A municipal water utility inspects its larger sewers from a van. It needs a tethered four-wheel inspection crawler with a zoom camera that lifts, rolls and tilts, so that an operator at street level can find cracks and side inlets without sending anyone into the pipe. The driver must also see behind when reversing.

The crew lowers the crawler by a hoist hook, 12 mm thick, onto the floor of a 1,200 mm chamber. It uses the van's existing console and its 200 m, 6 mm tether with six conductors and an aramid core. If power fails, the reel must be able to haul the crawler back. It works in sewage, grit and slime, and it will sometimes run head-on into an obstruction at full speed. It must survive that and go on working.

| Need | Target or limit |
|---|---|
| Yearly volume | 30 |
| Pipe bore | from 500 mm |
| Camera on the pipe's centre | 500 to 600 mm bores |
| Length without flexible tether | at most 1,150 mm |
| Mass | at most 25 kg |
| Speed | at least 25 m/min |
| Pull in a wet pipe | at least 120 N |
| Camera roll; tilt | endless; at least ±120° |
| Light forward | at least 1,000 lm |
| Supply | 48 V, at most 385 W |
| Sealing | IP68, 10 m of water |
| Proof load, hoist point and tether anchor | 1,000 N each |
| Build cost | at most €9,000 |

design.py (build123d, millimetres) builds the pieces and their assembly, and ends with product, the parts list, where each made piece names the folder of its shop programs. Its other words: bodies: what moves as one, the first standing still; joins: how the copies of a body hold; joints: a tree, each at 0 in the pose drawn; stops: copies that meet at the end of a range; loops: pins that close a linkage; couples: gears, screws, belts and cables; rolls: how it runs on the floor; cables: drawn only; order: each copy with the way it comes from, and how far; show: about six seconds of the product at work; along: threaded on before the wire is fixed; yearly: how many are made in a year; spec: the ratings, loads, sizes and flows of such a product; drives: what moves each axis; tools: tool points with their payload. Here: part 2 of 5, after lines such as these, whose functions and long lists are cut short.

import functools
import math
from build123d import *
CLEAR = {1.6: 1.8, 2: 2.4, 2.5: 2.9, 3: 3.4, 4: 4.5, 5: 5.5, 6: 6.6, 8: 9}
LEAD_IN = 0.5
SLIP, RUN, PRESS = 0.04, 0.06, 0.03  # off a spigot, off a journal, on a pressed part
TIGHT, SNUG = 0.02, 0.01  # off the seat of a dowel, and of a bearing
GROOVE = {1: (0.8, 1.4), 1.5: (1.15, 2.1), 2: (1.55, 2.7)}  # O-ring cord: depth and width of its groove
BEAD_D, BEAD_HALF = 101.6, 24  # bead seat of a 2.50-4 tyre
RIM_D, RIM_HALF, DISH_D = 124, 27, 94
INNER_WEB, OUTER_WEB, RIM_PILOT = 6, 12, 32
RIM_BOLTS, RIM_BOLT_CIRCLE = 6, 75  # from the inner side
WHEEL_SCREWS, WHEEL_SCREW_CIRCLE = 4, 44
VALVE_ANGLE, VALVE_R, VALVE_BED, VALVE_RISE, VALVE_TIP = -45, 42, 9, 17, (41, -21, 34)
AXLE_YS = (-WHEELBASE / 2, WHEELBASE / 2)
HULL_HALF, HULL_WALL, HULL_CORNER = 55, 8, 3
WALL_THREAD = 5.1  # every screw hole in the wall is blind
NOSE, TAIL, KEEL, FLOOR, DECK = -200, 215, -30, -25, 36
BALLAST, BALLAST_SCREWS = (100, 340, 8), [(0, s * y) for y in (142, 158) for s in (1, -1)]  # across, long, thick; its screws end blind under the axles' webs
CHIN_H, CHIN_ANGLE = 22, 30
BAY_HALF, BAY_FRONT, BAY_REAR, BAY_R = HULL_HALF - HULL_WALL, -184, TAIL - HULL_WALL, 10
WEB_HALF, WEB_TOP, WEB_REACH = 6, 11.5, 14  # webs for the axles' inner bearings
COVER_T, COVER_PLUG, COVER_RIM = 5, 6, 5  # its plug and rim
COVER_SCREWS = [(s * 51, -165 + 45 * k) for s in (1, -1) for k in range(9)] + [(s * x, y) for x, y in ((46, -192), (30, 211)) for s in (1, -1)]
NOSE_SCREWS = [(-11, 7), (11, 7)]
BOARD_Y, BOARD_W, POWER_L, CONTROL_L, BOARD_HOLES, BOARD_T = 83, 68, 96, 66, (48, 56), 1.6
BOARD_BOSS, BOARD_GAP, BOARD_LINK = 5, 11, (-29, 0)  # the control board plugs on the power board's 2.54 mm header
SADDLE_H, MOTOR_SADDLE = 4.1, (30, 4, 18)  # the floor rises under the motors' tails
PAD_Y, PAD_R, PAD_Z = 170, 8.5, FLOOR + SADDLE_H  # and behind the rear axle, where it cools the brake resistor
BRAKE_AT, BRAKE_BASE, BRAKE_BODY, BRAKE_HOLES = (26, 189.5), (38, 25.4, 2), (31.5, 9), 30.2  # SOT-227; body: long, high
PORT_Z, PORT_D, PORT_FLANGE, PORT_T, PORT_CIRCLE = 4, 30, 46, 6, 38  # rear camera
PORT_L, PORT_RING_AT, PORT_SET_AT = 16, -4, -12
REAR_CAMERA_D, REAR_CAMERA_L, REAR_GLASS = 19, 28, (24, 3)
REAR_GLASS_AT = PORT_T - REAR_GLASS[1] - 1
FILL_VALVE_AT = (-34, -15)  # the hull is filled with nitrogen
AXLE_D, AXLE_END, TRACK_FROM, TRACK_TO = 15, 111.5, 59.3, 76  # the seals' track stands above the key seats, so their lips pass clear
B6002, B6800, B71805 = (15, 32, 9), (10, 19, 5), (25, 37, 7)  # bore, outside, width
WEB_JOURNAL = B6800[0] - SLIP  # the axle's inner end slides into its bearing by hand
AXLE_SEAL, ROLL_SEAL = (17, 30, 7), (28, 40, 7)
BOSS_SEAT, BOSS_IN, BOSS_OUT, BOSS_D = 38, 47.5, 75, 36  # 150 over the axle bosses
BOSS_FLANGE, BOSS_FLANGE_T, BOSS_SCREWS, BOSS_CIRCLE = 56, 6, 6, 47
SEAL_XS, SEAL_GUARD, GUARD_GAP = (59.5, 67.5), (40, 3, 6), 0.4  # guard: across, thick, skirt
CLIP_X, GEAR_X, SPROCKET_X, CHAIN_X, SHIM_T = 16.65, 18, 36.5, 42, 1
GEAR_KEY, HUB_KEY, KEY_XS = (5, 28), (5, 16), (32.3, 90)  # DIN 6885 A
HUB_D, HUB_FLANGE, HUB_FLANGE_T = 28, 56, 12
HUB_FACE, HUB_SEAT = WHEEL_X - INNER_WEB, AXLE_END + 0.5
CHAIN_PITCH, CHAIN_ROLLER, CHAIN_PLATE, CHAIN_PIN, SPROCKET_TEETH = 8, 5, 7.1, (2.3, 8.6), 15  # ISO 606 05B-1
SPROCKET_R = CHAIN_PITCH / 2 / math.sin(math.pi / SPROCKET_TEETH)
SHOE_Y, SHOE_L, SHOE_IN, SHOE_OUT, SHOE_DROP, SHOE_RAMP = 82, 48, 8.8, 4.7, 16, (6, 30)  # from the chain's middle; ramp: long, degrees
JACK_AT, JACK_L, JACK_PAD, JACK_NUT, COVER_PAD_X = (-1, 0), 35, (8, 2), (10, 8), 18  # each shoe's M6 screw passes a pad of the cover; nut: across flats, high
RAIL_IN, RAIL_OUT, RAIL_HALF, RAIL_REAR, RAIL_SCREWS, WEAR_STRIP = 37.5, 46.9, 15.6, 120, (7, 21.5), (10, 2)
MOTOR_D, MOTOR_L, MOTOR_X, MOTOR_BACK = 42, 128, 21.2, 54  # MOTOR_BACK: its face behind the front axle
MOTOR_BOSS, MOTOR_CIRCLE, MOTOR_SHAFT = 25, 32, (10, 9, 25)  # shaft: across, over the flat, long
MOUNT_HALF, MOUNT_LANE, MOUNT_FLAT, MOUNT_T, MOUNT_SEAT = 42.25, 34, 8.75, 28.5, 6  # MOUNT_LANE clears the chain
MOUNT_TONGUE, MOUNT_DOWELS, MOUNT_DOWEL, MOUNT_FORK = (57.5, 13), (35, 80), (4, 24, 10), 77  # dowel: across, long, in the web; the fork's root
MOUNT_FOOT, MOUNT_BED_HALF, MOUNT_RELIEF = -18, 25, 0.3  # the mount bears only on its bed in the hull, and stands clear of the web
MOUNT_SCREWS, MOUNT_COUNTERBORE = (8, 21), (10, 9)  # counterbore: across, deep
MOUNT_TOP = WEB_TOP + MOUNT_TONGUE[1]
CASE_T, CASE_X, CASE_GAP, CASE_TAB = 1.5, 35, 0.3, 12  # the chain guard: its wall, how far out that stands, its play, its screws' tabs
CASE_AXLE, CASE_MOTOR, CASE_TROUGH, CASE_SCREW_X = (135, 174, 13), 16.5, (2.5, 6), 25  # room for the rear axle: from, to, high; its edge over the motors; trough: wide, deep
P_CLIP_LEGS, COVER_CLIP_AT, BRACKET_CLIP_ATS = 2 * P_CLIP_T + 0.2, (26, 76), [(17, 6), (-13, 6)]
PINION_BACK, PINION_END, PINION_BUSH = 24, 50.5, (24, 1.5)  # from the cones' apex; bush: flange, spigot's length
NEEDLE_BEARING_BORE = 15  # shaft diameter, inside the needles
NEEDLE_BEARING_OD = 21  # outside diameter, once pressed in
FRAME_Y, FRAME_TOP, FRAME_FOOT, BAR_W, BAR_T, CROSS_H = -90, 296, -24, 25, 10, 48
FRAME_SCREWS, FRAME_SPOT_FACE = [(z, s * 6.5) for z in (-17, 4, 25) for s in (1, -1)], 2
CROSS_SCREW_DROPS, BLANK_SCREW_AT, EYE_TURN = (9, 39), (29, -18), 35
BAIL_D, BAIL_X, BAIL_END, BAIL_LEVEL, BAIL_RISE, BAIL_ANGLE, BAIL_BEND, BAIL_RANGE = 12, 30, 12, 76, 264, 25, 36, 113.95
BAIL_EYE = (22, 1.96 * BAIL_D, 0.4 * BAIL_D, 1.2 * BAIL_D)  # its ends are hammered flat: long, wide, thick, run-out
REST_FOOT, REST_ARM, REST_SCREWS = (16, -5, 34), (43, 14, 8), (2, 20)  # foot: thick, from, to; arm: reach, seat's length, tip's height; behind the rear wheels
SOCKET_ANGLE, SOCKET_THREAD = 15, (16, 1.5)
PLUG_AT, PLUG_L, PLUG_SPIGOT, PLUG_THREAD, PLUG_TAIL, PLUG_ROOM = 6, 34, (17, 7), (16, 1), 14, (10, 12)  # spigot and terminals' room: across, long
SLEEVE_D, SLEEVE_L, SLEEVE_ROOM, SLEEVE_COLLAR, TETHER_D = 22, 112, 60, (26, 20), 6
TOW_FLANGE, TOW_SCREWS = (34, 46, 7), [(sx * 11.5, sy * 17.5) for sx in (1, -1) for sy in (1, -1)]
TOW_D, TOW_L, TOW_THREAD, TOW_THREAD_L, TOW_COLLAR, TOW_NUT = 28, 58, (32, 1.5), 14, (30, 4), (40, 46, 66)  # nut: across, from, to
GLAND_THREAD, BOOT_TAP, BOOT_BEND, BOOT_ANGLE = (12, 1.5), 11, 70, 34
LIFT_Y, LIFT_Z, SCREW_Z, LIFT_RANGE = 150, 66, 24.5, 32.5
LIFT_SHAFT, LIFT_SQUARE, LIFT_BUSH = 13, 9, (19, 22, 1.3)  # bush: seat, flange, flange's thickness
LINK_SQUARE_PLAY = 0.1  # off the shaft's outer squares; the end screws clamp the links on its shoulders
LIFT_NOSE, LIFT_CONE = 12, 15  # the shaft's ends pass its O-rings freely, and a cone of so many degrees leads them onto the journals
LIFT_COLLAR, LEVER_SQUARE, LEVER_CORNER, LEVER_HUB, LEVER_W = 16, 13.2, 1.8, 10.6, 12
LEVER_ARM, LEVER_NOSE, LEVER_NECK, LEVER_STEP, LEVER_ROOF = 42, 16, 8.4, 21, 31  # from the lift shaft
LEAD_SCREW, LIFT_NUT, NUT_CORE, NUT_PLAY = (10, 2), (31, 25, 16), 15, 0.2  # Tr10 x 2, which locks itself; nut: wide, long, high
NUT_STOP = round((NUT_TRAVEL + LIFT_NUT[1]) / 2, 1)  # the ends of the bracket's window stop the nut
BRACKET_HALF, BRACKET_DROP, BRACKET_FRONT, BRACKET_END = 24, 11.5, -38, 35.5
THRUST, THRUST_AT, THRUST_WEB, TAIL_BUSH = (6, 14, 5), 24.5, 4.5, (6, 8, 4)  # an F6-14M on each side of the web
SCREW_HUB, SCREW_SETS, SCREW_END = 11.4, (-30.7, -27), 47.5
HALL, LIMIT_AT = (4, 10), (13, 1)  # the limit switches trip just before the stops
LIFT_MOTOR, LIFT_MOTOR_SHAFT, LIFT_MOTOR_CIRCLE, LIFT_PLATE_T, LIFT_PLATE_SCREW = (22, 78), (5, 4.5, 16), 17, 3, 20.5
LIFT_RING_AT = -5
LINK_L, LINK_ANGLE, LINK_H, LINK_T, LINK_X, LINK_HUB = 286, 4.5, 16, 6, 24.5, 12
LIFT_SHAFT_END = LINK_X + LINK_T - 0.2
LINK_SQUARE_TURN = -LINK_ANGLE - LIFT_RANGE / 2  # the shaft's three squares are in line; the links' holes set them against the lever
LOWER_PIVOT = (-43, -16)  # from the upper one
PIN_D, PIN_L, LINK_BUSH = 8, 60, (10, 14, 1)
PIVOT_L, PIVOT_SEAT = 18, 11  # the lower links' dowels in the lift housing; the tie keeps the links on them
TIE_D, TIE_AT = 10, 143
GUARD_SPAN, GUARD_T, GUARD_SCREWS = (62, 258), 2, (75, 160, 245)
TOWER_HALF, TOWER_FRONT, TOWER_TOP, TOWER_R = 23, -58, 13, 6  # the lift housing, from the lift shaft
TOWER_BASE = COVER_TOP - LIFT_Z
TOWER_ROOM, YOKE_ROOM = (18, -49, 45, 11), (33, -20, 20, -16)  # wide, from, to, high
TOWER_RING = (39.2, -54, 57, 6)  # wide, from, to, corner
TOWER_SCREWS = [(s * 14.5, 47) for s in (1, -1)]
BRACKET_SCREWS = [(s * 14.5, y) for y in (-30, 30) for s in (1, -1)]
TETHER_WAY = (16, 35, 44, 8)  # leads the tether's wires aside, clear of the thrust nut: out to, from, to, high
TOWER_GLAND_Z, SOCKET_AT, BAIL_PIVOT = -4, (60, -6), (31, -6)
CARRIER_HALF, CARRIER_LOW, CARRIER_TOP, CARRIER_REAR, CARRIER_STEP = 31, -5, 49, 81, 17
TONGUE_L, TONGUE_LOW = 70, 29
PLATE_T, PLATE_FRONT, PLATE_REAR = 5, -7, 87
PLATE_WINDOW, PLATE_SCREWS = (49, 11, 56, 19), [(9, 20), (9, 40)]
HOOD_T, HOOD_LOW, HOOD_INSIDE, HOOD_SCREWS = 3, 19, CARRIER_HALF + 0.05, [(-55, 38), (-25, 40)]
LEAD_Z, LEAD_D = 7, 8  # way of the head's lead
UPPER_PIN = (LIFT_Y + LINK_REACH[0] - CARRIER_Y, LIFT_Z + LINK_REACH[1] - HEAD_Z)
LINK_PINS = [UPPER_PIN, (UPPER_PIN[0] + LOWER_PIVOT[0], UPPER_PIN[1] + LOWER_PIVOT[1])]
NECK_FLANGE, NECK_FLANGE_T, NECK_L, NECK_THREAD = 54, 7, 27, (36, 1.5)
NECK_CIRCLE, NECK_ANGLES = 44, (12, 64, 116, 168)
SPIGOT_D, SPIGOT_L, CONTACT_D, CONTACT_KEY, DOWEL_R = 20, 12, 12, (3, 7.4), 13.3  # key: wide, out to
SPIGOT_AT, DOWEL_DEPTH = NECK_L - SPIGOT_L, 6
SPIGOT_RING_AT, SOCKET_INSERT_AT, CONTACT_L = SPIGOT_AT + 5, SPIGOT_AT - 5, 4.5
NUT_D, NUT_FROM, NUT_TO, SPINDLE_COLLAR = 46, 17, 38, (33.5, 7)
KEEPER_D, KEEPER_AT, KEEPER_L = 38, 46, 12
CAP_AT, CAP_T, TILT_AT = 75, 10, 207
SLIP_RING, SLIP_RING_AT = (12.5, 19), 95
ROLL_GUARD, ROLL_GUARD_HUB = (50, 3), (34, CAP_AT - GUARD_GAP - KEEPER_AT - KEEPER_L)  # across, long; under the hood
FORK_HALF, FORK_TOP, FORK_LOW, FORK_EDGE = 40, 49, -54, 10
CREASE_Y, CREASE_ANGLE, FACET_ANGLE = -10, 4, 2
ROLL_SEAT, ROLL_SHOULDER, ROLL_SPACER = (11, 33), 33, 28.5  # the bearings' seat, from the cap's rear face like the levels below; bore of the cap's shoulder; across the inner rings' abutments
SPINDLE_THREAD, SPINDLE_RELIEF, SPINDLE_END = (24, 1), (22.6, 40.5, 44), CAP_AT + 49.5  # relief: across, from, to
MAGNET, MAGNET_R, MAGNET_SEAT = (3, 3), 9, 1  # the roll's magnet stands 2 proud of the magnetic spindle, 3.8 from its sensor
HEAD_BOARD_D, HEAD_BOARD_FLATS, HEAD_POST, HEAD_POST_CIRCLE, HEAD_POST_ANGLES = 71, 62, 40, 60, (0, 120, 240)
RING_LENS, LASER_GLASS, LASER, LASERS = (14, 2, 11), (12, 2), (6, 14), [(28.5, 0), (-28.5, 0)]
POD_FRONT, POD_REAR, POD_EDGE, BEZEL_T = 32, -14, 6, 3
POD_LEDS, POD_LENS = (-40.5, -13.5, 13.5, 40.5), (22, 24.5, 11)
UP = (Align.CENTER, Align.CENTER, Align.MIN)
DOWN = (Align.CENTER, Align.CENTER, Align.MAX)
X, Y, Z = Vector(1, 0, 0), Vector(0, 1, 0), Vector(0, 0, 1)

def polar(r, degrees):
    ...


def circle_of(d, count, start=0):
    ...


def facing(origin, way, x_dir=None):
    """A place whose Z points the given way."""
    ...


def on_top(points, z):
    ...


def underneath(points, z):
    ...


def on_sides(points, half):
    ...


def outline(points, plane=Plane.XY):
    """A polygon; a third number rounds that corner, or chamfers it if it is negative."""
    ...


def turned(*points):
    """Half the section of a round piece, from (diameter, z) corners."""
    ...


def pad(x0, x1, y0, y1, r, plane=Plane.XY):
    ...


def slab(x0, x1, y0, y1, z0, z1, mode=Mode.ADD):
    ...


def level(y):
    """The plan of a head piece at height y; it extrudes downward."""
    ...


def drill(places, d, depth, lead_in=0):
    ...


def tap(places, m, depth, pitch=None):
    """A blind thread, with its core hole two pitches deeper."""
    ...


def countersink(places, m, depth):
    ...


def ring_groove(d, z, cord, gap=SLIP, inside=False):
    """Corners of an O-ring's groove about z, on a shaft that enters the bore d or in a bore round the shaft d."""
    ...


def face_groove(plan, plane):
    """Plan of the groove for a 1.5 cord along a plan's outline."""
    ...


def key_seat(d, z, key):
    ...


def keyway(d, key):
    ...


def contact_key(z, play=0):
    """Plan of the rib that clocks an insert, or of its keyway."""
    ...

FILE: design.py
def make_ring_lens():
    d, thick, body = RING_LENS
    with BuildPart() as lens:
        revolve(turned((0, 0), (d - 0.1, 0), (d - 0.1, thick, -0.3), (0, thick)), Axis.Z)
        Cone(body / 2 - 1.5, body / 2 - 0.2, 1.2, align=DOWN)
    return lens.part


def make_pod_lens():
    """Collimator; its flange lies behind z = 0."""
    d, flange, depth = POD_LENS
    with BuildPart() as lens:
        revolve(turned((0, -depth + 4), (7, -depth + 4), (7, -depth), (10, -depth), (d, -1.5), (flange, -1.5), (flange, 0), (d - 0.1, 0), (d - 0.1, BEZEL_T - 0.5), (8, BEZEL_T - 0.5), (6, 1), (0, 1)), Axis.Z)
    return lens.part


# ---- Tractor
BOARD_POSTS = [(sx * BOARD_HOLES[0] / 2, sy * BOARD_HOLES[1] / 2) for sx in (1, -1) for sy in (1, -1)]
MOTOR_Y = AXLE_YS[0] + MOTOR_BACK
MOUNT_FRONT = MOTOR_Y - MOUNT_T
TAIL_PORT = facing((0, TAIL, PORT_Z), Y, Z)
NOSE_PLACES = [facing((x, NOSE, z), -Y) for x, z in NOSE_SCREWS]
FILL_PLACE = facing((FILL_VALVE_AT[0], TAIL, FILL_VALVE_AT[1]), Y, X)
SHOE_PLACES = [Pos(s * CHAIN_X, SHOE_Y, -COVER_PLUG) * Rot(0, 0, 90 - 90 * s) for s in (1, -1)]
BRAKE_PLACE = Pos(*BRAKE_AT, PAD_Z)
REST_PLACES = [Pos(s * BAIL_X, TAIL, 0) for s in (1, -1)]
CASE_SCREWS = [Pos(s * CASE_SCREW_X, MOTOR_Y - CASE_TAB / 2, MOUNT_TOP) for s in (1, -1)] + [Pos(-CASE_SCREW_X, CASE_AXLE[1] + CASE_T + CASE_TAB / 2, PAD_Z)]  # two in the motor mount, one in the hull
COVER_CLIPS = [facing((s * COVER_CLIP_AT[0], COVER_CLIP_AT[1], -COVER_PLUG), -Z, X * s) for s in (1, -1)]


def rest_screws(y):
    return [facing((0, y, z), Y) for z in REST_SCREWS]


def make_hull():
    chin = CHIN_H * math.tan(math.radians(CHIN_ANGLE))
    with BuildPart() as hull:
        extrude(pad(-HULL_HALF, HULL_HALF, NOSE, TAIL, HULL_CORNER, Plane.XY.offset(KEEL)), DECK - KEEL)
        extrude(outline([(NOSE, KEEL), (NOSE + chin, KEEL), (NOSE, KEEL + CHIN_H)], Plane.YZ), HULL_HALF, both=True, mode=Mode.SUBTRACT)
        extrude(pad(-BAY_HALF, BAY_HALF, BAY_FRONT, BAY_REAR, BAY_R, Plane.XY.offset(FLOOR)), DECK - FLOOR, mode=Mode.SUBTRACT)
        chamfer(hull.faces().sort_by(Axis.Z)[-1].inner_wires()[0].edges(), 0.8)  # lead-in for the cover's O-ring
        floor = Plane.XY.offset(FLOOR)
        half = [(WEB_HALF, MOUNT_FRONT - MOUNT_RELIEF, 2), (WEB_HALF, BAY_FRONT, BAY_R), (WEB_HALF + 2 * BAY_R, BAY_FRONT), (WEB_HALF + 2 * BAY_R, BAY_FRONT - 2)]
        extrude(outline(half[::-1] + [(-x, *rest) for x, *rest in half], floor), WEB_TOP - FLOOR, dir=Z)
        extrude(pad(-WEB_HALF, WEB_HALF, AXLE_YS[1] - WEB_REACH, AXLE_YS[1] + WEB_REACH, 2, floor), WEB_TOP - FLOOR)
        half = [(WEB_HALF, AXLE_YS[0]), (WEB_HALF, MOUNT_FRONT, PAD_R), (MOUNT_BED_HALF, MOUNT_FRONT, 2), (MOUNT_BED_HALF, MOTOR_Y - 1, 2)]
        extrude(outline(half + [(-x, *rest) for x, *rest in half[::-1]], floor), MOUNT_FOOT - FLOOR, dir=Z)  # the motor mount's bed
        extrude(pad(-MOTOR_SADDLE[0], *MOTOR_SADDLE, 4, floor), SADDLE_H)
        half = [(WEB_HALF, AXLE_YS[1]), (WEB_HALF, PAD_Y, PAD_R), (BAY_HALF, PAD_Y, PAD_R), (BAY_HALF, AXLE_YS[1]), (BAY_HALF + 2, AXLE_YS[1]), (BAY_HALF + 2, BAY_REAR + 2)]
        extrude(outline(half + [(-x, *rest) for x, *rest in half[::-1]], floor), SADDLE_H, dir=Z)
        tap([BRAKE_PLACE * Pos(at) for at in circle_of(BRAKE_HOLES, 2)], 4, WALL_THREAD)
        tap(CASE_SCREWS[2:], 3, 5.5)
        posts = [(x, BOARD_Y + y) for x, y in BOARD_POSTS]
        with Locations(*on_top(posts, FLOOR)):
            Cylinder(3.5, BOARD_BOSS, align=UP)
        tap(on_top(posts, FLOOR + BOARD_BOSS), 3, 5.5)
        tap(on_top([(0, MOTOR_Y - y) for y in MOUNT_SCREWS], MOUNT_FOOT), 5, 8)
        drill(on_top([(0, MOTOR_Y - y) for y in MOUNT_DOWELS], WEB_TOP), MOUNT_DOWEL[0] - TIGHT, MOUNT_DOWEL[2])
        tap(on_top(COVER_SCREWS, DECK), 4, 8.5)
        axles = [(y, 0) for y in AXLE_YS]
        drill(on_sides(axles, HULL_HALF), BOSS_SEAT, HULL_WALL, 0.8)
        drill(on_sides(axles, WEB_HALF), B6800[1] - SNUG, B6800[2], 0.3)
        drill(on_sides(axles, WEB_HALF), 16, WEB_HALF)
        tap([side * Pos(at) for side in on_sides(axles, HULL_HALF) for at in circle_of(BOSS_CIRCLE, BOSS_SCREWS, 30)], 4, WALL_THREAD)
        tap(on_sides([(FRAME_Y + y, z) for z, y in FRAME_SCREWS], HULL_HALF), 4, WALL_THREAD)
        drill([TAIL_PORT], PORT_D, HULL_WALL, 0.8)
        tap([TAIL_PORT * Pos(at) for at in circle_of(PORT_CIRCLE, 4, 45)], 3, WALL_THREAD)
        drill([FILL_PLACE], 8, HULL_WALL + 1)
        tap([rest * screw for rest in REST_PLACES for screw in rest_screws(0)], 4, WALL_THREAD)
        tap(underneath(BALLAST_SCREWS, KEEL), 5, 8.5)
        tap(NOSE_PLACES, 4, 9.5)  # accessory holes, blanked by two screws
        countersink(NOSE_PLACES, 4, 2.5)
    return hull.part


def make_ballast_plate():
    """Lies under the hull, bedded in sealant, which keeps sewage from between the two metals; z = 0 is its upper face."""
    wide, long, thick = BALLAST
    with BuildPart() as plate:
        extrude(pad(-wide / 2, wide / 2, -long / 2, long / 2, 6), -thick)
        chamfer(plate.faces().sort_by(Axis.Z)[0].edges(), 2)
        countersink(underneath(BALLAST_SCREWS, -thick), 5, thick)
    return plate.part


def cover_plug(inset, z):
    return pad(-BAY_HALF + inset, BAY_HALF - inset, BAY_FRONT + inset, BAY_REAR - inset, BAY_R - inset, Plane.XY.offset(z))


def tether_way(z):
    side, y0, y1, _ = TETHER_WAY
    return pad(-TOWER_ROOM[0] / 4, side, y0, y1, 4.4, Plane.XY.offset(z))


def make_top_cover():
    depth, width = GROOVE[2]
    with BuildPart() as cover:
        extrude(pad(-HULL_HALF, HULL_HALF, NOSE, TAIL, HULL_CORNER), COVER_T)
        extrude(cover_plug(depth, 0), -COVER_PLUG)
        for z in (0, -(COVER_PLUG + width) / 2):
            extrude(cover_plug(0.08, z), -(COVER_PLUG - width) / 2)
        with BuildSketch() as room:
            add(cover_plug(COVER_RIM, 0))
            with Locations((BAY_HALF, SHOE_Y), (-BAY_HALF, SHOE_Y)):
                Rectangle(2 * (BAY_HALF - COVER_PAD_X), SHOE_L, mode=Mode.SUBTRACT)  # pads for the shoes' screws and the leads' clips
            fillet([v for v in room.vertices() if abs(v.Y - SHOE_Y) < SHOE_L], 5.5)
        extrude(amount=-COVER_PLUG, mode=Mode.SUBTRACT)
        wide, y0, y1, _ = TOWER_ROOM
        slots = [(-wide / 2, wide / 2, y0, y1), (-17, 17, -23, 23), (-wide / 2, 17, y0, y0 + 11)]  # for the lever and the head's lead
        for x0, x1, front, rear in slots:
            extrude(pad(x0, x1, LIFT_Y + front, LIFT_Y + rear, 5), COVER_T, mode=Mode.SUBTRACT)
        extrude(Pos(0, LIFT_Y) * tether_way(0), COVER_T, mode=Mode.SUBTRACT)
        drill(on_top(COVER_SCREWS + [(x, LIFT_Y + y) for x, y in TOWER_SCREWS + BRACKET_SCREWS], COVER_T), CLEAR[4], COVER_T)
        drill([shoe * underneath([JACK_AT], 0)[0] for shoe in SHOE_PLACES], 6, COVER_PLUG + COVER_T)
        tap(COVER_CLIPS, 4, 6.5)
    return cover.part


SHOE_T = DECK - COVER_PLUG - SPROCKET_R - CHAIN_PLATE / 2 - 0.05


def make_chain_shoe():
    """Tensioner that lies on the chain's upper run, in a well of the guard; 16 lower it has taken up 5.5 of chain.

    With the hull closed, its screw is turned down until a rear tyre has 3 of play against the front one, and locked by the sealing nut.
    """
    end, (long, angle) = SHOE_L / 2, SHOE_RAMP
    with BuildPart() as shoe:
        extrude(pad(-SHOE_IN, SHOE_OUT, -end, end, LEAD_IN), -SHOE_T)
        for s in (1, -1):
            extrude(outline([(s * end, long * math.tan(math.radians(angle)) - SHOE_T), (s * end, -SHOE_T), (s * (end - long), -SHOE_T)], Plane.YZ), SHOE_IN, both=True, mode=Mode.SUBTRACT)
        drill(on_top([JACK_AT], 0), JACK_PAD[0] - 0.1, JACK_PAD[1])
    return shoe.part


def make_chain_guard():
    """Shuts both chains and the rear axles off from the leads. Those of the tail cross the axles in its two troughs."""
    (front, rear, roof), (trough, deep), t = CASE_AXLE, CASE_TROUGH, CASE_T
    side, top, tab = BAY_HALF - CASE_GAP, DECK - COVER_PLUG - CASE_GAP, CASE_TAB / 2
    well, ends, sunk = CHAIN_X - SHOE_IN - CASE_GAP, SHOE_L / 2 + CASE_GAP, top - SHOE_T - SHOE_DROP
    with BuildPart() as guard:
        slab(CASE_X, side, MOTOR_Y + CASE_GAP, rear + t, PAD_Z, MOUNT_TOP + t)  # over the chain
        slab(0, side, MOTOR_Y - CASE_TAB, MOTOR_Y + t, MOUNT_TOP, MOUNT_TOP + t)  # tie on the motor mount
        slab(0, CASE_X, front - t, rear + t, PAD_Z, roof + t)  # over the axle
        slab(CASE_X - trough - t, CASE_X - trough, front - t, rear + t, roof, roof + t + deep)
        slab(well - t, side, SHOE_Y - ends - 2 * t, SHOE_Y + ends + 2 * t, sunk - t, top)
        slab(CASE_X + t, side, MOTOR_Y, rear, PAD_Z, MOUNT_TOP, Mode.SUBTRACT)
        slab(0, side, front, rear, PAD_Z, roof, Mode.SUBTRACT)
        slab(well, side, SHOE_Y - ends, SHOE_Y + ends, sunk, top, Mode.SUBTRACT)  # the shoe's well
        slab(0, side, MOTOR_Y, MOTOR_Y + MOTOR_L + 1, PAD_Z, CASE_MOTOR, Mode.SUBTRACT)  # the motor closes this side
        slab(0, BRACKET_HALF + 1, front - t, rear + t, SCREW_Z - BRACKET_DROP - LEAD_IN, top, Mode.SUBTRACT)  # and the screw bracket this top
        mirror(about=Plane.YZ)
        extrude(CASE_SCREWS[2] * outline([(-tab, -tab), (tab, -tab), (tab, tab, 3), (-tab, tab, 3)]), t, dir=Z)
        drill([screw * Pos(0, 0, t) for screw in CASE_SCREWS], CLEAR[3], t)
    return guard.part


def mount_side(x):
    """Corners of the mount's left side, from x below to x above; its slopes are tangent to the motor."""
    rise = MOUNT_FLAT + MOUNT_HALF - x
    return [(x, -rise), (MOUNT_HALF, -MOUNT_FLAT), (MOUNT_HALF, MOUNT_FLAT), (x, rise)]


RAIL_PLACES = [Rot(0, 0, a) for a in (0, 180)]


def rail_screws(x):
    return [facing((x, 0, z), X) for z in RAIL_SCREWS]


def make_chain_rail():
    """Lies between the chain's two runs and keeps them off the motor; z = 0 is the motors' seat."""
    long, angle = SHOE_RAMP
    with BuildPart() as rail:
        extrude(outline([(RAIL_OUT, -RAIL_HALF), (RAIL_IN, -RAIL_HALF), *mount_side(RAIL_IN), (RAIL_IN, RAIL_HALF), (RAIL_OUT, RAIL_HALF)], Plane.XY.offset(-RAIL_REAR)), RAIL_REAR + MOUNT_T, dir=Z)
        for s in (1, -1):
            for end, inward in ((-RAIL_REAR, long), (MOUNT_T, -long / 2)):
                ramp = [(s * RAIL_HALF, end), (s * RAIL_HALF, end + inward), (s * (RAIL_HALF - abs(inward) * math.tan(math.radians(angle))), end)]
                extrude(outline(ramp, Plane.YZ), RAIL_OUT, dir=X, mode=Mode.SUBTRACT)
        countersink(rail_screws(RAIL_OUT), 4, RAIL_OUT - MOUNT_HALF)
    return rail.part


def make_axle_boss():
    """Carries the outer bearing and both seals; z = 0 lies on the hull's side."""
    inner, outer = BOSS_IN - HULL_HALF, BOSS_OUT - HULL_HALF
    with BuildPart() as boss:
        revolve(turned((B6002[1] - SNUG, inner, -LEAD_IN), (BOSS_SEAT - SLIP, inner, -LEAD_IN), *ring_groove(BOSS_SEAT, inner / 2, 1.5), (BOSS_SEAT - SLIP, 0), (BOSS_FLANGE, 0, -0.3),
                       (BOSS_FLANGE, BOSS_FLANGE_T, -LEAD_IN), (BOSS_D, BOSS_FLANGE_T, 1), (BOSS_D, outer, -1), (AXLE_SEAL[1], outer, -LEAD_IN), (AXLE_SEAL[1], SEAL_XS[0] - HULL_HALF),
                       (23, SEAL_XS[0] - HULL_HALF), (23, inner + B6002[2]), (B6002[1] - SNUG, inner + B6002[2])), Axis.Z)
        drill(on_top(circle_of(BOSS_CIRCLE, BOSS_SCREWS, 30), BOSS_FLANGE_T), CLEAR[4], BOSS_FLANGE_T)
    return boss.part


def make_axle():
    """The seals' track is hardened and plunge-ground."""
    track = AXLE_SEAL[0]
    with BuildPart() as axle:
        revolve(turned((0, WEB_HALF - B6800[2] + 0.2), (WEB_JOURNAL, WEB_HALF - B6800[2] + 0.2, -LEAD_IN), (WEB_JOURNAL, WEB_HALF), (12.5, WEB_HALF), (12.5, WEB_HALF + 1), (AXLE_D, WEB_HALF + 4.5),
                       (AXLE_D, CLIP_X), (12, CLIP_X), (12, GEAR_X), (AXLE_D, GEAR_X), (AXLE_D, BOSS_IN + B6002[2]), (track, TRACK_FROM), (track, TRACK_TO), (AXLE_D - 0.02, TRACK_TO),
                       (AXLE_D - 0.02, AXLE_END, -LEAD_IN), (0, AXLE_END)), Axis.Z)
        for z, key in zip(KEY_XS, (GEAR_KEY, HUB_KEY)):
            key_seat(AXLE_D, z, key)
        tap([Pos(0, 0, AXLE_END)], 8, 11.5)
    return axle.part


def make_seal_guard():
    """Turns with the axle; the grease-filled gap round the boss keeps grit from the seals."""
    (d, thick, skirt), inside = SEAL_GUARD, BOSS_D + 2 * GUARD_GAP
    with BuildPart() as guard:
        revolve(turned((AXLE_D, 0), (inside, 0), (inside, -skirt), (d, -skirt), (d, thick, -1), (AXLE_D, thick, -0.3)), Axis.Z)
    return guard.part


def mount_fork():
    """Plan of the slot in the tongue's tip, which holds the front dowel sideways only."""
    with BuildSketch(Plane.XY.offset(MOUNT_FORK)) as slot:
        with Locations((0, (WEB_TOP + MOUNT_TOP) / 2)):
            Rectangle(MOUNT_DOWEL[0] + RUN, 2 * MOUNT_TONGUE[1])
    return slot.sketch


def make_motor_mount():
    """z = 0 is the motors' seat. Two screws draw its foot down on the hull's bed; the tongue only locates it, on the web's two dowels."""
    with BuildPart() as mount:
        _, *flat, high = mount_side(MOUNT_LANE)
        half = [(MOUNT_HALF + MOUNT_FLAT + MOUNT_FOOT, MOUNT_FOOT, 2), *flat, (*high, 10.5), (MOUNT_LANE, MOUNT_TOP, 2)]
        extrude(outline(half + [(-x, *rest) for x, *rest in half[::-1]]), MOUNT_T, dir=Z)
        slab(-WEB_HALF, WEB_HALF, WEB_TOP + MOUNT_RELIEF, MOUNT_TOP, MOUNT_T, MOUNT_T + MOUNT_TONGUE[0])
        extrude(mount_fork(), MOUNT_TONGUE[0], mode=Mode.SUBTRACT)
        motors = [(MOTOR_X, 0), (-MOTOR_X, 0)]
        drill(underneath(motors, 0), MOTOR_BOSS + SLIP, 2.5, LEAD_IN)
        drill(underneath(motors, 2.5), NEEDLE_BEARING_OD - TIGHT, MOUNT_T, 0.3)
        screws = [motor * Pos(at) for motor in on_top(motors, MOUNT_T) for at in circle_of(MOTOR_CIRCLE, 4, 45)]
        drill(screws, CLEAR[4], MOUNT_T)
        drill(screws, 7.5, MOUNT_T - MOUNT_SEAT)
        screws = [facing((0, MOUNT_TOP, z), Y) for z in MOUNT_SCREWS]
        drill(screws, CLEAR[5], MOUNT_TOP - MOUNT_FOOT)
        drill(screws, *MOUNT_COUNTERBORE)
        drill([facing((0, MOUNT_TOP, MOUNT_DOWELS[0]), Y)], MOUNT_DOWEL[0] + TIGHT, MOUNT_TONGUE[1])
        tap([side * place for side in RAIL_PLACES for place in rail_screws(MOUNT_HALF)], 4, 6.5)
        tap([facing((s * CASE_SCREW_X, MOUNT_TOP, CASE_TAB / 2), Y) for s in (1, -1)], 3, 5.5)
    return mount.part


def make_pinion_bush():
    """Takes the pinion's thrust, and its flange sets the mesh; z = 0 lies on the mount."""
    (flange, length), bore, seat, thick = PINION_BUSH, NEEDLE_BEARING_BORE + 0.4, NEEDLE_BEARING_OD - TIGHT + PRESS, MOTOR_BACK - MOUNT_T - PINION_BACK
    with BuildPart() as bush:
        revolve(turned((bore, -length), (seat, -length, -0.3), (seat, 0), (flange, 0), (flange, thick, -0.3), (bore, thick, -0.3)), Axis.Z)
    return bush.part


def make_rear_port():
    """Holds the rear camera behind its window; z = 0 lies on the hull's tail."""
    glass = REAR_GLASS[0]
    with BuildPart() as port:
        revolve(turned((REAR_CAMERA_D, -PORT_L, -LEAD_IN), (PORT_D - SLIP, -PORT_L, -LEAD_IN), *ring_groove(PORT_D, PORT_RING_AT, 1.5), (PORT_D - SLIP, 0), (PORT_FLANGE, 0, -0.3), (PORT_FLANGE, PORT_T, -1),
                       (glass + 0.1, PORT_T, -LEAD_IN), (glass + 0.1, REAR_GLASS_AT), (REAR_CAMERA_D, REAR_GLASS_AT)), Axis.Z)
        drill(on_top(circle_of(PORT_CIRCLE, 4, 45), PORT_T), CLEAR[3], PORT_T)
        drill([facing((PORT_D / 2, 0, PORT_SET_AT), X)], 3, 7)
    return port.part


def make_hub():
    """z = 0 is the face that carries the wheel."""
    inner, seat = TRACK_TO + SEAL_GUARD[1] - HUB_FACE, HUB_SEAT - HUB_FACE
    with BuildPart() as hub:
        revolve(turned((AXLE_D, inner, -LEAD_IN), (HUB_D, inner, -1), (HUB_D, -HUB_FLANGE_T, 2), (HUB_FLANGE, -HUB_FLANGE_T, -1), (HUB_FLANGE, 0, -LEAD_IN), (RIM_PILOT - RUN, 0),
                       (RIM_PILOT - RUN, 3.5, -LEAD_IN), (25, 3.5), (25, seat), (AXLE_D, seat)), Axis.Z)
        keyway(AXLE_D, HUB_KEY)
        drill(on_top(circle_of(WHEEL_SCREW_CIRCLE, WHEEL_SCREWS), 0), 5, HUB_FLANGE_T)
    return hub.part


def rim_section(web):
    """Bead seat, flange and dish of a rim half; the halves meet on z = 0."""
    return [(BEAD_D, 0, -0.3), (BEAD_D, BEAD_HALF), (RIM_D, BEAD_HALF, 1), (RIM_D, RIM_HALF, 1.5), (DISH_D + 2, RIM_HALF, 5), (DISH_D, web, 3)]


RIM_BOLT_PLACES = circle_of(RIM_BOLT_CIRCLE, RIM_BOLTS, VALVE_ANGLE + 180 / RIM_BOLTS)


def valve_slot(to):
    return pad(VALVE_R - 12, to, -5, 5, 4.9, Plane.XY.rotated((0, 0, VALVE_ANGLE)))


def make_outer_rim():
    with BuildPart() as rim:
        revolve(turned((0, -2), (RIM_PILOT - RUN, -2, -LEAD_IN), (RIM_PILOT - RUN, 0), *rim_section(OUTER_WEB), (0, OUTER_WEB)), Axis.Z)
        countersink(on_top(circle_of(WHEEL_SCREW_CIRCLE, WHEEL_SCREWS), OUTER_WEB), 5, OUTER_WEB)
        tap(underneath(RIM_BOLT_PLACES, 0), 5, 7.5)
        extrude(valve_slot(BEAD_D / 2 + 8), VALVE_BED, mode=Mode.SUBTRACT)  # bed of the valve's stem
        extrude(valve_slot(VALVE_R + 4.5), OUTER_WEB + 4, mode=Mode.SUBTRACT)
    return rim.part


def make_inner_rim():
    with BuildPart() as rim:
        revolve(turned((RIM_PILOT, 0, -LEAD_IN), *rim_section(INNER_WEB), (RIM_PILOT, INNER_WEB, -LEAD_IN)), Axis.Z)
        drill(on_top(circle_of(WHEEL_SCREW_CIRCLE, WHEEL_SCREWS) + [(x, -y) for x, y in RIM_BOLT_PLACES], INNER_WEB), CLEAR[5], INNER_WEB)
    return rim.part

def make_upright():
    """X runs up the bar from the axles' level; z = 0 lies on the hull."""
    with BuildPart() as bar:
        with Locations((FRAME_FOOT, 0, 0)):
            Box(FRAME_TOP - FRAME_FOOT, BAR_W, BAR_T, align=(Align.MIN, Align.CENTER, Align.MIN))
        feet = on_top(FRAME_SCREWS, BAR_T)
        drill(feet, CLEAR[4], BAR_T)
        drill(feet, 8, FRAME_SPOT_FACE)
        countersink(on_top([(FRAME_TOP - drop, 0) for drop in CROSS_SCREW_DROPS], BAR_T), 4, BAR_T)
    return bar.part


BLANK_PLACE = facing((BLANK_SCREW_AT[0], -BAR_W / 2, BLANK_SCREW_AT[1]), -Y)


def make_crosspiece():
    with BuildPart() as cross:
        Box(2 * HULL_HALF, BAR_W, CROSS_H, align=DOWN)
        tap([Pos()], 8, 16)
        tap(on_sides([(0, -drop) for drop in CROSS_SCREW_DROPS], HULL_HALF), 4, 12)
        tap([BLANK_PLACE], 4, 9.5)  # accessory hole, blanked by a screw
        countersink([BLANK_PLACE], 4, 2.5)
    return cross.part


def make_bail():
    """The origin lies between its two eyes, which lie close to the lift housing."""
    rise, (long, wide, thick, run_out) = Vector(0, *polar(1, BAIL_ANGLE)), BAIL_EYE
    neck = long - BAIL_END
    with BuildPart() as bail:
        with BuildLine() as path:
            ends = []
            for s in (1, -1):
                leg = Line((s * BAIL_X, neck + run_out, 0), (s * BAIL_X, BAIL_LEVEL, 0))
                knee = TangentArc(leg @ 1, leg @ 1 + Vector(0, rise.Z, 1 - rise.Y) * BAIL_BEND, tangent=Y)
                ends.append(Line(knee @ 1, knee @ 1 + rise * BAIL_RISE) @ 1)
            TangentArc(*ends, tangent=rise)
        with BuildSketch(Plane((BAIL_X, neck + run_out, 0), z_dir=Y)):
            Circle(BAIL_D / 2)
        sweep(path=path.wire())
        for s in (1, -1):
            flat = level(neck) * Pos(s * (BAIL_X - (BAIL_D - thick) / 2), 0) * Face.make_rect(thick, wide)
            extrude(flat, long, dir=-Y)
            loft([flat, level(neck + run_out) * Pos(s * BAIL_X, 0) * Face(Wire.make_circle(BAIL_D / 2))])
        drill(on_sides([(0, 0)], BAIL_X + BAIL_D), PIN_D + 0.5, 2 * BAIL_D)  # loose, so that grit does not jam it
    return bail.part


def make_bail_rest():
    """Corbel on the hull's tail. It carries a leg of the bail at its knee, a fifth of the way from the pivot to the bow."""
    (thick, low, high), (reach, seat, tip), top = REST_FOOT, REST_ARM, LIFT_Z + BAIL_PIVOT[1] - BAIL_D / 2
    with BuildPart() as rest:
        extrude(outline([(0, low, 1), (thick, low, 2), (thick, high - tip + 1, 5.5), (reach, top - tip, 3), (reach, top, 2), (reach - seat, top, 3), (0, high, 3)], Plane.YZ), BAIL_D / 2, both=True)
        drill(rest_screws(thick), CLEAR[4], thick)
    return rest.part


SLEEVE_CLAMP = TOW_L - PLUG_AT - PLUG_L


def make_tether_sleeve():
    """Sealed by the plug's O-ring and the boot, and potted full. Its collar is clamped on the tow tube, so the plug at its end bears no load."""
    (collar, length), (clamp, thick) = SLEEVE_COLLAR, TOW_COLLAR
    with BuildPart() as sleeve:
        revolve(turned((0, 0), (SLEEVE_D - RUN, 0, -LEAD_IN), (SLEEVE_D - RUN, SLEEVE_CLAMP), (clamp, SLEEVE_CLAMP, -0.3), (clamp, SLEEVE_CLAMP + thick), (SLEEVE_D, SLEEVE_CLAMP + thick),
                       (SLEEVE_D, SLEEVE_L - length), (collar, SLEEVE_L - length), (collar, SLEEVE_L, -2), (0, SLEEVE_L)), Axis.Z)
        drill([Pos(0, 0, SLEEVE_L)], GLAND_THREAD[0] - GLAND_THREAD[1], SLEEVE_L)
        drill([Pos(0, 0, SLEEVE_L)], GLAND_THREAD[0], BOOT_TAP)
        drill(underneath([(0, 0)], 0), PLUG_THREAD[0] - PLUG_THREAD[1], SLEEVE_ROOM)
        drill(underneath([(0, 0)], 0), PLUG_THREAD[0], PLUG_TAIL + 2)
        drill(underneath([(0, 0)], 0), *PLUG_SPIGOT, 0.8)
    return sleeve.part


def tow_tube_blank():
    (high, wide, thick), m, start = TOW_FLANGE, TOW_THREAD[0], TOW_L - TOW_THREAD_L
    disc, hexagon = math.hypot(high, wide) - 3, 26  # the recess clears the socket's hexagon
    return turned((hexagon, 0), (disc, 0), (disc, thick), (TOW_D, thick), (TOW_D, start), (m, start), (m, TOW_L, -1), (SLEEVE_D, TOW_L, -LEAD_IN), (SLEEVE_D, 4.5), (hexagon, 4.5))


def make_tow_tube():
    """Bolted on the lift housing round the socket; it takes the tether's pull and bending."""
    high, wide, thick = TOW_FLANGE
    with BuildPart() as tube:
        revolve(tow_tube_blank(), Axis.Z)
        extrude(pad(-high / 2, high / 2, -wide / 2, wide / 2, 5), TOW_L, mode=Mode.INTERSECT)
        drill(on_top(TOW_SCREWS, thick), CLEAR[5], thick)
    return tube.part


def fluted_nut(d, m, start, seat, end, bore):
    """A cap nut that draws a collar down; the flutes are for the hand or a hook spanner."""
    with BuildPart() as nut:
        revolve(turned((m, start), (d, start, -1.5), (d, end, -2), (bore, end, -0.3), (bore, seat), (m + 0.6, seat), (m + 0.6, seat - 5), (m, seat - 5)), Axis.Z)
        with BuildSketch(Plane.XY.offset(start)):
            with PolarLocations(d / 2 + 2.5, 6):
                Circle(4.5)
        extrude(amount=end - start, mode=Mode.SUBTRACT)
    return nut.part


def make_tow_nut():
    return fluted_nut(TOW_NUT[0], TOW_THREAD[0], TOW_NUT[1], TOW_L + TOW_COLLAR[1], TOW_NUT[2], SLEEVE_COLLAR[0] + 0.3)


# ---- Lift
SOCKET_PLACE = facing((0, *SOCKET_AT), (0, *polar(1, SOCKET_ANGLE)), (0, *polar(1, SOCKET_ANGLE + 90)))
TOWER_GLAND = facing((0, TOWER_FRONT, TOWER_GLAND_Z), -Y, X)


def tower_ring():
    wide, *rest = TOWER_RING
    return pad(-wide / 2, wide / 2, *rest)


def tower_groove():
    return face_groove(tower_ring(), Plane.XY.offset(TOWER_BASE))


def make_lift_housing():
    """Stands on the cover; the origin lies on the lift shaft."""
    rear = lambda z: SOCKET_AT[0] - (z - SOCKET_AT[1]) * math.tan(math.radians(SOCKET_ANGLE))
    base = Plane.XY.offset(TOWER_BASE)
    with BuildPart() as tower:
        extrude(outline([(TOWER_FRONT, TOWER_BASE), (rear(TOWER_BASE), TOWER_BASE), (rear(TOWER_TOP), TOWER_TOP, TOWER_R), (TOWER_FRONT, TOWER_TOP, TOWER_R)], Plane.YZ), TOWER_HALF, both=True)
        for wide, y0, y1, top in (TOWER_ROOM, YOKE_ROOM):
            extrude(pad(-wide / 2, wide / 2, y0, y1, 6.5, base), top - TOWER_BASE, mode=Mode.SUBTRACT)
        extrude(tether_way(TOWER_BASE), TETHER_WAY[3], mode=Mode.SUBTRACT)
        extrude(tower_groove(), GROOVE[1.5][0], mode=Mode.SUBTRACT)
        tap(underneath(TOWER_SCREWS + BRACKET_SCREWS, TOWER_BASE), 4, 8.5)
        drill(on_sides([(0, 0)], TOWER_HALF), LIFT_BUSH[0], TOWER_HALF, LEAD_IN)
        drill(on_sides([LOWER_PIVOT], TOWER_HALF), PIN_D - TIGHT, PIVOT_SEAT, 0.3)
        tap(on_sides([BAIL_PIVOT], TOWER_HALF), 6, 9.5)
        drill([TOWER_GLAND], GLAND_THREAD[0], 14)
        drill([SOCKET_PLACE], SOCKET_THREAD[0], 22)
        tap([SOCKET_PLACE * Pos(at) for at in TOW_SCREWS], 5, 8.5)
    return tower.part


def make_lift_bush():
    """z = 0 lies on the housing's side."""
    seat, flange, thick = LIFT_BUSH
    inner = LEVER_W / 2 + 0.15 - TOWER_HALF
    with BuildPart() as bush:
        revolve(turned((LIFT_SHAFT, inner, -LEAD_IN), (seat + PRESS, inner, -LEAD_IN), (seat + PRESS, 0), (flange, 0), (flange, thick, -0.3), (LIFT_SHAFT, thick, -LEAD_IN),
                       *ring_groove(LIFT_SHAFT, LIFT_RING_AT, 1.5, 0, inside=True)[::-1]), Axis.Z)
    return bush.part


LIFT_CONE_AT = LINK_X - (LIFT_SHAFT - SLIP - LIFT_NOSE) / 2 / math.tan(math.radians(LIFT_CONE))


def lift_shaft_blank():
    half = [(LIFT_COLLAR, LEVER_W / 2), (LIFT_SHAFT - SLIP, LEVER_W / 2), (LIFT_SHAFT - SLIP, LIFT_CONE_AT), (LIFT_NOSE, LINK_X), (LIFT_NOSE, LIFT_SHAFT_END, -LEAD_IN), (0, LIFT_SHAFT_END)]
    return turned(*[(d, -z, *corner) for d, z, *corner in half[::-1]], *half)


def make_lift_shaft():
    """It fits either way round, at any quarter turn."""
    with BuildPart() as shaft:
        revolve(lift_shaft_blank(), Axis.Z)
        for s in (1, -1):
            with BuildSketch(Plane.XY.offset(s * LINK_X)):
                Circle(LIFT_SHAFT)
                Rectangle(LIFT_SQUARE - LINK_SQUARE_PLAY, LIFT_SQUARE - LINK_SQUARE_PLAY, mode=Mode.SUBTRACT)
            extrude(amount=s * LINK_T, mode=Mode.SUBTRACT)
        with BuildSketch():
            Circle(LIFT_COLLAR)
            Rectangle(LEVER_SQUARE - SLIP, LEVER_SQUARE - SLIP, mode=Mode.SUBTRACT)  # the lever's square
        extrude(amount=LEVER_W, both=True, mode=Mode.SUBTRACT)
        tap([Pos(0, 0, LIFT_SHAFT_END), *underneath([(0, 0)], -LIFT_SHAFT_END)], 5, 10)
    return shaft.part


def lever_plan():
    neck = LEVER_ARM - math.sqrt(LEVER_NOSE**2 - LEVER_NECK**2) / 2
    with BuildSketch() as plan:
        with BuildLine():
            for s in (1, -1):
                Line(polar(LEVER_HUB, s * 80), (neck, s * LEVER_NECK / 2))
            ThreePointArc(polar(LEVER_HUB, 80), (-LEVER_HUB, 0), polar(LEVER_HUB, -80))
            ThreePointArc((neck, LEVER_NECK / 2), (LEVER_ARM + LEVER_NOSE / 2, 0), (neck, -LEVER_NECK / 2))
        make_face()
        fillet([v for v in plan.vertices() if abs(v.X - neck) < 0.01], 3.5)
    return plan.sketch


def lever_square():
    return outline([(sx * LEVER_SQUARE / 2, sy * LEVER_SQUARE / 2, -LEVER_CORNER) for sx, sy in ((1, 1), (-1, 1), (-1, -1), (1, -1))])


def make_lift_lever():
    """Its two round noses lie in the nut's slots; X runs from the lift shaft to them."""
    wide = LIFT_NUT[0]
    with BuildPart() as lever:
        extrude(lever_plan(), wide / 2, both=True)
        with Locations(*[(LEVER_STEP, 0, s * (wide + LEVER_W) / 2) for s in (1, -1)]):
            Box(LEVER_ARM, wide, wide, align=(Align.MAX, Align.CENTER, Align.CENTER), mode=Mode.SUBTRACT)
        with Locations((LEVER_ROOF, 0, 0)):
            Box(LEVER_ARM, wide, NUT_CORE + 2 * NUT_PLAY, align=(Align.MIN, Align.CENTER, Align.CENTER), mode=Mode.SUBTRACT)
        extrude(lever_square(), LEVER_W, both=True, mode=Mode.SUBTRACT)
        drill(underneath([(LEVER_ARM, 0)], -wide / 2), MAGNET[0] + 0.1, MAGNET[1])  # for the limit switches' magnet
    return lever.part


def lift_nut_plan():
    return outline([(sx * LIFT_NUT[0] / 2, sy * LIFT_NUT[1] / 2, -2) for sx, sy in ((1, 1), (-1, 1), (-1, -1), (1, -1))])


def make_lift_nut():
    """The screw runs along Y; the lever's prongs keep it from turning."""
    wide, long, high = LIFT_NUT
    with BuildPart() as nut:
        extrude(lift_nut_plan(), high / 2, both=True)
        with Locations(*[(s * (wide + NUT_CORE) / 2, 0, 0) for s in (1, -1)]):
            Box(wide, LEVER_NOSE + RUN, high, mode=Mode.SUBTRACT)
        drill([facing((0, long / 2, 0), Y)], LEAD_SCREW[0], long)
    return nut.part


SCREW_THREAD = (-21.5, THRUST_AT)


def make_lift_screw():
    """The origin lies in the middle of the nut's travel."""
    # the trapezoidal thread is drawn plain
    (m, pitch), bore, tail = LEAD_SCREW, LIFT_MOTOR_SHAFT[0] + 0.02, THRUST[0] - TIGHT
    front, shoulder, hub_end, relief = BRACKET_FRONT + 0.3, BRACKET_FRONT + B6800[2] + 0.2, -NUT_STOP - 0.5, m - pitch - 0.6
    with BuildPart() as screw:
        revolve(turned((bore, front, -0.3), (B6800[0], front, -0.3), (B6800[0], shoulder), (SCREW_HUB, shoulder), (SCREW_HUB, hub_end), (relief, hub_end), (relief, SCREW_THREAD[0]), (m, SCREW_THREAD[0]),
                       (m, THRUST_AT, -0.8), (tail, THRUST_AT), (tail, SCREW_END, -0.6), (0, SCREW_END), (0, -NUT_STOP), (bore, -NUT_STOP)), Axis.Z)
        drill([facing((6, 0, z), X) for z in SCREW_SETS], 3, 5)
    return screw.part


LIMIT_PLACES = [facing((-LIFT_NUT[0] / 2 - 2 * NUT_PLAY, s * LIMIT_AT[0], LIMIT_AT[1]), -X) for s in (1, -1)]
BRACKET_CLIPS = [facing((BRACKET_HALF, y, z), X, Z) for y, z in BRACKET_CLIP_ATS]


def set_screw_way():
    return pad(-2.2, 2.2, SCREW_SETS[0] - 2, -NUT_STOP + 4, 2.1)


def make_screw_bracket():
    """Hangs under the cover and takes the screw's thrust both ways; the origin lies in the middle of the nut's travel."""
    top, half, web = DECK - SCREW_Z, LIFT_NUT[0] / 2 + NUT_PLAY, THRUST_AT + THRUST[2]
    mouth, tail = facing((0, BRACKET_FRONT, 0), -Y, X), facing((0, BRACKET_END, 0), Y, X)
    with BuildPart() as bracket:
        extrude(outline([(-BRACKET_HALF, BRACKET_FRONT), (BRACKET_HALF, BRACKET_FRONT), (BRACKET_HALF, BRACKET_END, 2), (-BRACKET_HALF, BRACKET_END, 2)], Plane.XY.offset(top)), top + BRACKET_DROP, dir=-Z)
        extrude(pad(-half, half, -NUT_STOP, NUT_STOP, 3.1), top + BRACKET_DROP, both=True, mode=Mode.SUBTRACT)
        drill([mouth], B6800[1] - SNUG, -BRACKET_FRONT, 0.3)
        drill([mouth], THRUST[1] + 0.2, web - BRACKET_FRONT)
        drill([tail], THRUST[1] + 0.2, BRACKET_END - web - THRUST_WEB)
        drill([tail], TAIL_BUSH[1], BRACKET_END)
        extrude(set_screw_way(), top, mode=Mode.SUBTRACT)
        drill([place * Pos(0, 0, HALL[1]) for place in LIMIT_PLACES], HALL[0] + 0.1, HALL[1] + 1)
        drill(on_top(BRACKET_SCREWS, top), CLEAR[4], top + BRACKET_DROP)
        tap([mouth * Pos(at) for at in circle_of(2 * LIFT_PLATE_SCREW, 2)], 3, 6.5)
        drill(BRACKET_CLIPS, 4, BRACKET_HALF - half)
    return bracket.part


def make_lift_motor_plate():
    with BuildPart() as plate:
        extrude(pad(-11, 11, -BRACKET_HALF, BRACKET_HALF, 3), LIFT_PLATE_T)
        drill([Pos(0, 0, LIFT_PLATE_T)], 10.1, LIFT_PLATE_T)
        drill(on_top(circle_of(2 * LIFT_PLATE_SCREW, 2, 90), LIFT_PLATE_T), CLEAR[3], LIFT_PLATE_T)
        countersink(on_top(circle_of(LIFT_MOTOR_CIRCLE, 4, 45), LIFT_PLATE_T), 2, LIFT_PLATE_T)
    return plate.part


def make_upper_link():
    """X runs from the lift shaft to the carrier's pin, and +Y is its upper edge."""
    with BuildPart() as link:
        with BuildSketch() as plan:
            with Locations((LINK_L / 2, 0)):
                SlotCenterToCenter(LINK_L, LINK_H)
            Circle(LINK_HUB)
            fillet([v for v in plan.vertices() if 0 < v.X < LINK_HUB], 12)
            Rectangle(LIFT_SQUARE, LIFT_SQUARE, rotation=LINK_SQUARE_TURN, mode=Mode.SUBTRACT)
        extrude(amount=LINK_T / 2, both=True)
        drill([Pos(LINK_L, 0, LINK_T / 2)], LINK_BUSH[0], LINK_T)
        tap([facing((x, LINK_H / 2, 0), Y) for x in GUARD_SCREWS], 3, 7)
    return link.part


def make_lower_link():
    with BuildPart() as link:
        with BuildSketch():
            with Locations((LINK_L / 2, 0)):
                SlotCenterToCenter(LINK_L, LINK_H)
        extrude(amount=LINK_T)
        drill(on_top([(0, 0), (LINK_L, 0)], LINK_T), LINK_BUSH[0], LINK_T)
        countersink([Pos(TIE_AT, 0, LINK_T)], 5, LINK_T)
    return link.part


def make_link_tie():
    with BuildPart() as tie:
        revolve(turned((0, -LINK_X), (TIE_D, -LINK_X, -0.3), (TIE_D, LINK_X, -0.3), (0, LINK_X)), Axis.Z)
        tap([Pos(0, 0, LINK_X), *underneath([(0, 0)], -LINK_X)], 5, 11.5)
    return tie.part


GUARD_HOLES = [(x, s * (LINK_X + LINK_T / 2)) for x in GUARD_SCREWS for s in (1, -1)]


def make_link_guard():
    """Ties the upper links together and covers the head's lead."""
    half = LINK_X + LINK_T + 1
    with BuildPart() as guard:
        extrude(pad(*GUARD_SPAN, -half, half, 3), GUARD_T)
        drill(on_top(GUARD_HOLES, GUARD_T), CLEAR[3], GUARD_T)
    return guard.part


CARRIER_FACE = facing((0, 0, 0), -Y, X)
CARRIER_GLAND = facing((0, CARRIER_REAR, LEAD_Z), Y, X)
NECK_SCREWS = [polar(NECK_CIRCLE / 2, a) for a in NECK_ANGLES]


def make_carrier():
    with BuildPart() as block:
        extrude(outline([(0, CARRIER_LOW), (CARRIER_REAR, CARRIER_LOW, 2), (CARRIER_REAR, CARRIER_TOP, 10), (-TONGUE_L, CARRIER_TOP), (-TONGUE_L, TONGUE_LOW, 2), (0, TONGUE_LOW)], Plane.YZ), CARRIER_HALF, both=True)
        with Locations(*[(s * CARRIER_HALF, CARRIER_STEP, 0) for s in (1, -1)]):
            Box(2 * (CARRIER_HALF - TOWER_HALF), CARRIER_REAR, 3 * CARRIER_TOP, align=(Align.CENTER, Align.MIN, Align.CENTER), mode=Mode.SUBTRACT)  # room for the links
        drill(on_sides(LINK_PINS, TOWER_HALF), PIN_D - TIGHT, TOWER_HALF, 0.3)
        tap(on_sides(PLATE_SCREWS + HOOD_SCREWS, CARRIER_HALF), 5, 9)
        tap([CARRIER_FACE * Pos(at) for at in NECK_SCREWS], 4, 10.5)
        drill([CARRIER_GLAND], LEAD_D, CARRIER_REAR)
        tap([CARRIER_GLAND], GLAND_THREAD[0], 9, GLAND_THREAD[1])
        drill([CARRIER_FACE * Pos(0, LEAD_Z)], 13, GROOVE[1.5][0])  # seat of an O-ring
    return block.part


def make_carrier_plate(side=1):
    """The left plate, or with side = -1 the right one; z = 0 lies on the carrier."""
    top = CARRIER_TOP + HOOD_T
    y, z, length, height = PLATE_WINDOW
    with BuildPart() as plate:
        extrude(outline([(PLATE_FRONT, CARRIER_LOW, 3), (PLATE_REAR, CARRIER_LOW, 4), (PLATE_REAR, 36, 6), (UPPER_PIN[0] + 6, CARRIER_TOP - 0.5, 8), (PLATE_FRONT, top, 1)]), PLATE_T)
        extrude(pad(y - length / 2, y + length / 2, z - height / 2, z + height / 2, 5), PLATE_T, mode=Mode.SUBTRACT)
        countersink(on_top(PLATE_SCREWS, PLATE_T), 5, PLATE_T)
        if side < 0:
            mirror(about=Plane.YZ, mode=Mode.REPLACE)
    return plate.part


def make_hood():
    half, top = CARRIER_HALF + PLATE_T, CARRIER_TOP + HOOD_T
    with BuildPart() as hood:
        extrude(outline([(-half, HOOD_LOW), (-HOOD_INSIDE, HOOD_LOW), (-HOOD_INSIDE, CARRIER_TOP), (HOOD_INSIDE, CARRIER_TOP), (HOOD_INSIDE, HOOD_LOW), (half, HOOD_LOW), (half, top, -3), (-half, top, -3)], Plane.XZ.offset(1 - PLATE_FRONT)), TONGUE_L + PLATE_FRONT - 3, dir=-Y)
        countersink(on_sides(HOOD_SCREWS, half), 5, PLATE_T)
    return hood.part


# ---- Neck and roll joint
def make_head_socket():
    m = NECK_THREAD[0]
    floor = SPIGOT_AT - 0.5
    with BuildPart() as socket:
        revolve(turned((0, 0), (NECK_FLANGE, 0, -LEAD_IN), (NECK_FLANGE, NECK_FLANGE_T, -LEAD_IN), (m - 2.4, NECK_FLANGE_T), (m - 2.4, NUT_FROM - 2), (m, NUT_FROM - 2), (m, NECK_L, -1), (SPIGOT_D, NECK_L, -0.8),
                       (SPIGOT_D, floor), (CONTACT_D, floor), (CONTACT_D, SOCKET_INSERT_AT), (10, SOCKET_INSERT_AT), (10, 3), (0, 3)), Axis.Z)
        extrude(contact_key(SOCKET_INSERT_AT), CONTACT_L, mode=Mode.SUBTRACT)
        drill(underneath([(0, LEAD_Z - 1)], 0), LEAD_D - 1, 8)
        drill(on_top(NECK_SCREWS, NECK_FLANGE_T), CLEAR[4], NECK_FLANGE_T)
        drill([Pos(0, DOWEL_R, NECK_L)], 3 - TIGHT, DOWEL_DEPTH)
    return socket.part


def make_coupling_nut():
    return fluted_nut(NUT_D, NECK_THREAD[0], NUT_FROM, NECK_L + SPINDLE_COLLAR[1], NUT_TO, ROLL_SEAL[0] + 0.4)


def make_nut_keeper():
    with BuildPart() as keeper:
        revolve(turned((ROLL_SEAL[0] + SLIP, 0, -LEAD_IN), (KEEPER_D, 0, -1.5), (KEEPER_D, KEEPER_L, -1.5), (ROLL_SEAL[0] + SLIP, KEEPER_L, -LEAD_IN)), Axis.Z)
        drill([facing((KEEPER_D / 2, 0, KEEPER_L / 2), X)], 4, 7)
    return keeper.part


def make_roll_guard():
    """Runs close behind the cap and holds a ring of grease over the roll seal; its hub stands on the nut's keeper. z = 0 faces the cap."""
    (d, thick), (hub, length), bore = ROLL_GUARD, ROLL_GUARD_HUB, ROLL_SEAL[0] - 0.08
    with BuildPart() as guard:
        revolve(turned((bore, -length, -LEAD_IN), (hub, -length), (hub, -thick, 1), (d, -thick, -1), (d, 0), (ROLL_SEAL[1], 0), (ROLL_SEAL[1], -1), (bore, -1, -0.3)), Axis.Z)
    return guard.part


def make_spindle():
    """The seal's track is hardened; it is ground with the spigot and the bearings' seat."""
    (collar, thick), start, shoulder, end = SPINDLE_COLLAR, SPIGOT_AT, CAP_AT + ROLL_SEAT[0], SPINDLE_END
    m, (relief, z0, z1) = SPINDLE_THREAD[0], SPINDLE_RELIEF
    with BuildPart() as spindle:
        revolve(turned((CONTACT_D, start, -0.3), (SPIGOT_D - SLIP, start, -LEAD_IN), *ring_groove(SPIGOT_D, SPIGOT_RING_AT, 1.5), (SPIGOT_D - SLIP, NECK_L), (collar, NECK_L, -0.3), (collar, NECK_L + thick, -0.3),
                       (ROLL_SEAL[0], NECK_L + thick), (ROLL_SEAL[0], shoulder - 1.5), (ROLL_SEAL[0] - 1, shoulder), (B71805[0], shoulder), (B71805[0], CAP_AT + z0 - 1), (m, CAP_AT + z0), (relief, CAP_AT + z0),
                       (relief, CAP_AT + z1), (m, CAP_AT + z1), (m, end, -LEAD_IN), (SLIP_RING[0], end, -LEAD_IN), (SLIP_RING[0], SLIP_RING_AT), (10, SLIP_RING_AT), (10, start + CONTACT_L),
                       (CONTACT_D, start + CONTACT_L)), Axis.Z)
        extrude(contact_key(start), CONTACT_L, mode=Mode.SUBTRACT)
        drill([Pos(0, MAGNET_R, end)], MAGNET[0] + 0.1, MAGNET_SEAT)  # for the home magnet
        drill(underneath([(0, DOWEL_R)], NECK_L), 3.1, 5)
    return spindle.part


def fork_section(plane):
    return pad(-FORK_HALF, FORK_HALF, FORK_LOW, FORK_TOP, FORK_EDGE, plane)


def cut_creases():
    """The sides lean in below the crease."""
    drop = CREASE_Y - FORK_LOW
    for s in (1, -1):
        extrude(outline([(s * FORK_HALF, CREASE_Y), (s * (FORK_HALF - drop * math.tan(math.radians(CREASE_ANGLE))), FORK_LOW), (s * (FORK_HALF + 2), FORK_LOW), (s * (FORK_HALF + 2), CREASE_Y)]), TILT_AT, both=True, mode=Mode.SUBTRACT)


HEAD_POSTS = [polar(HEAD_POST_CIRCLE / 2, a) for a in HEAD_POST_ANGLES]
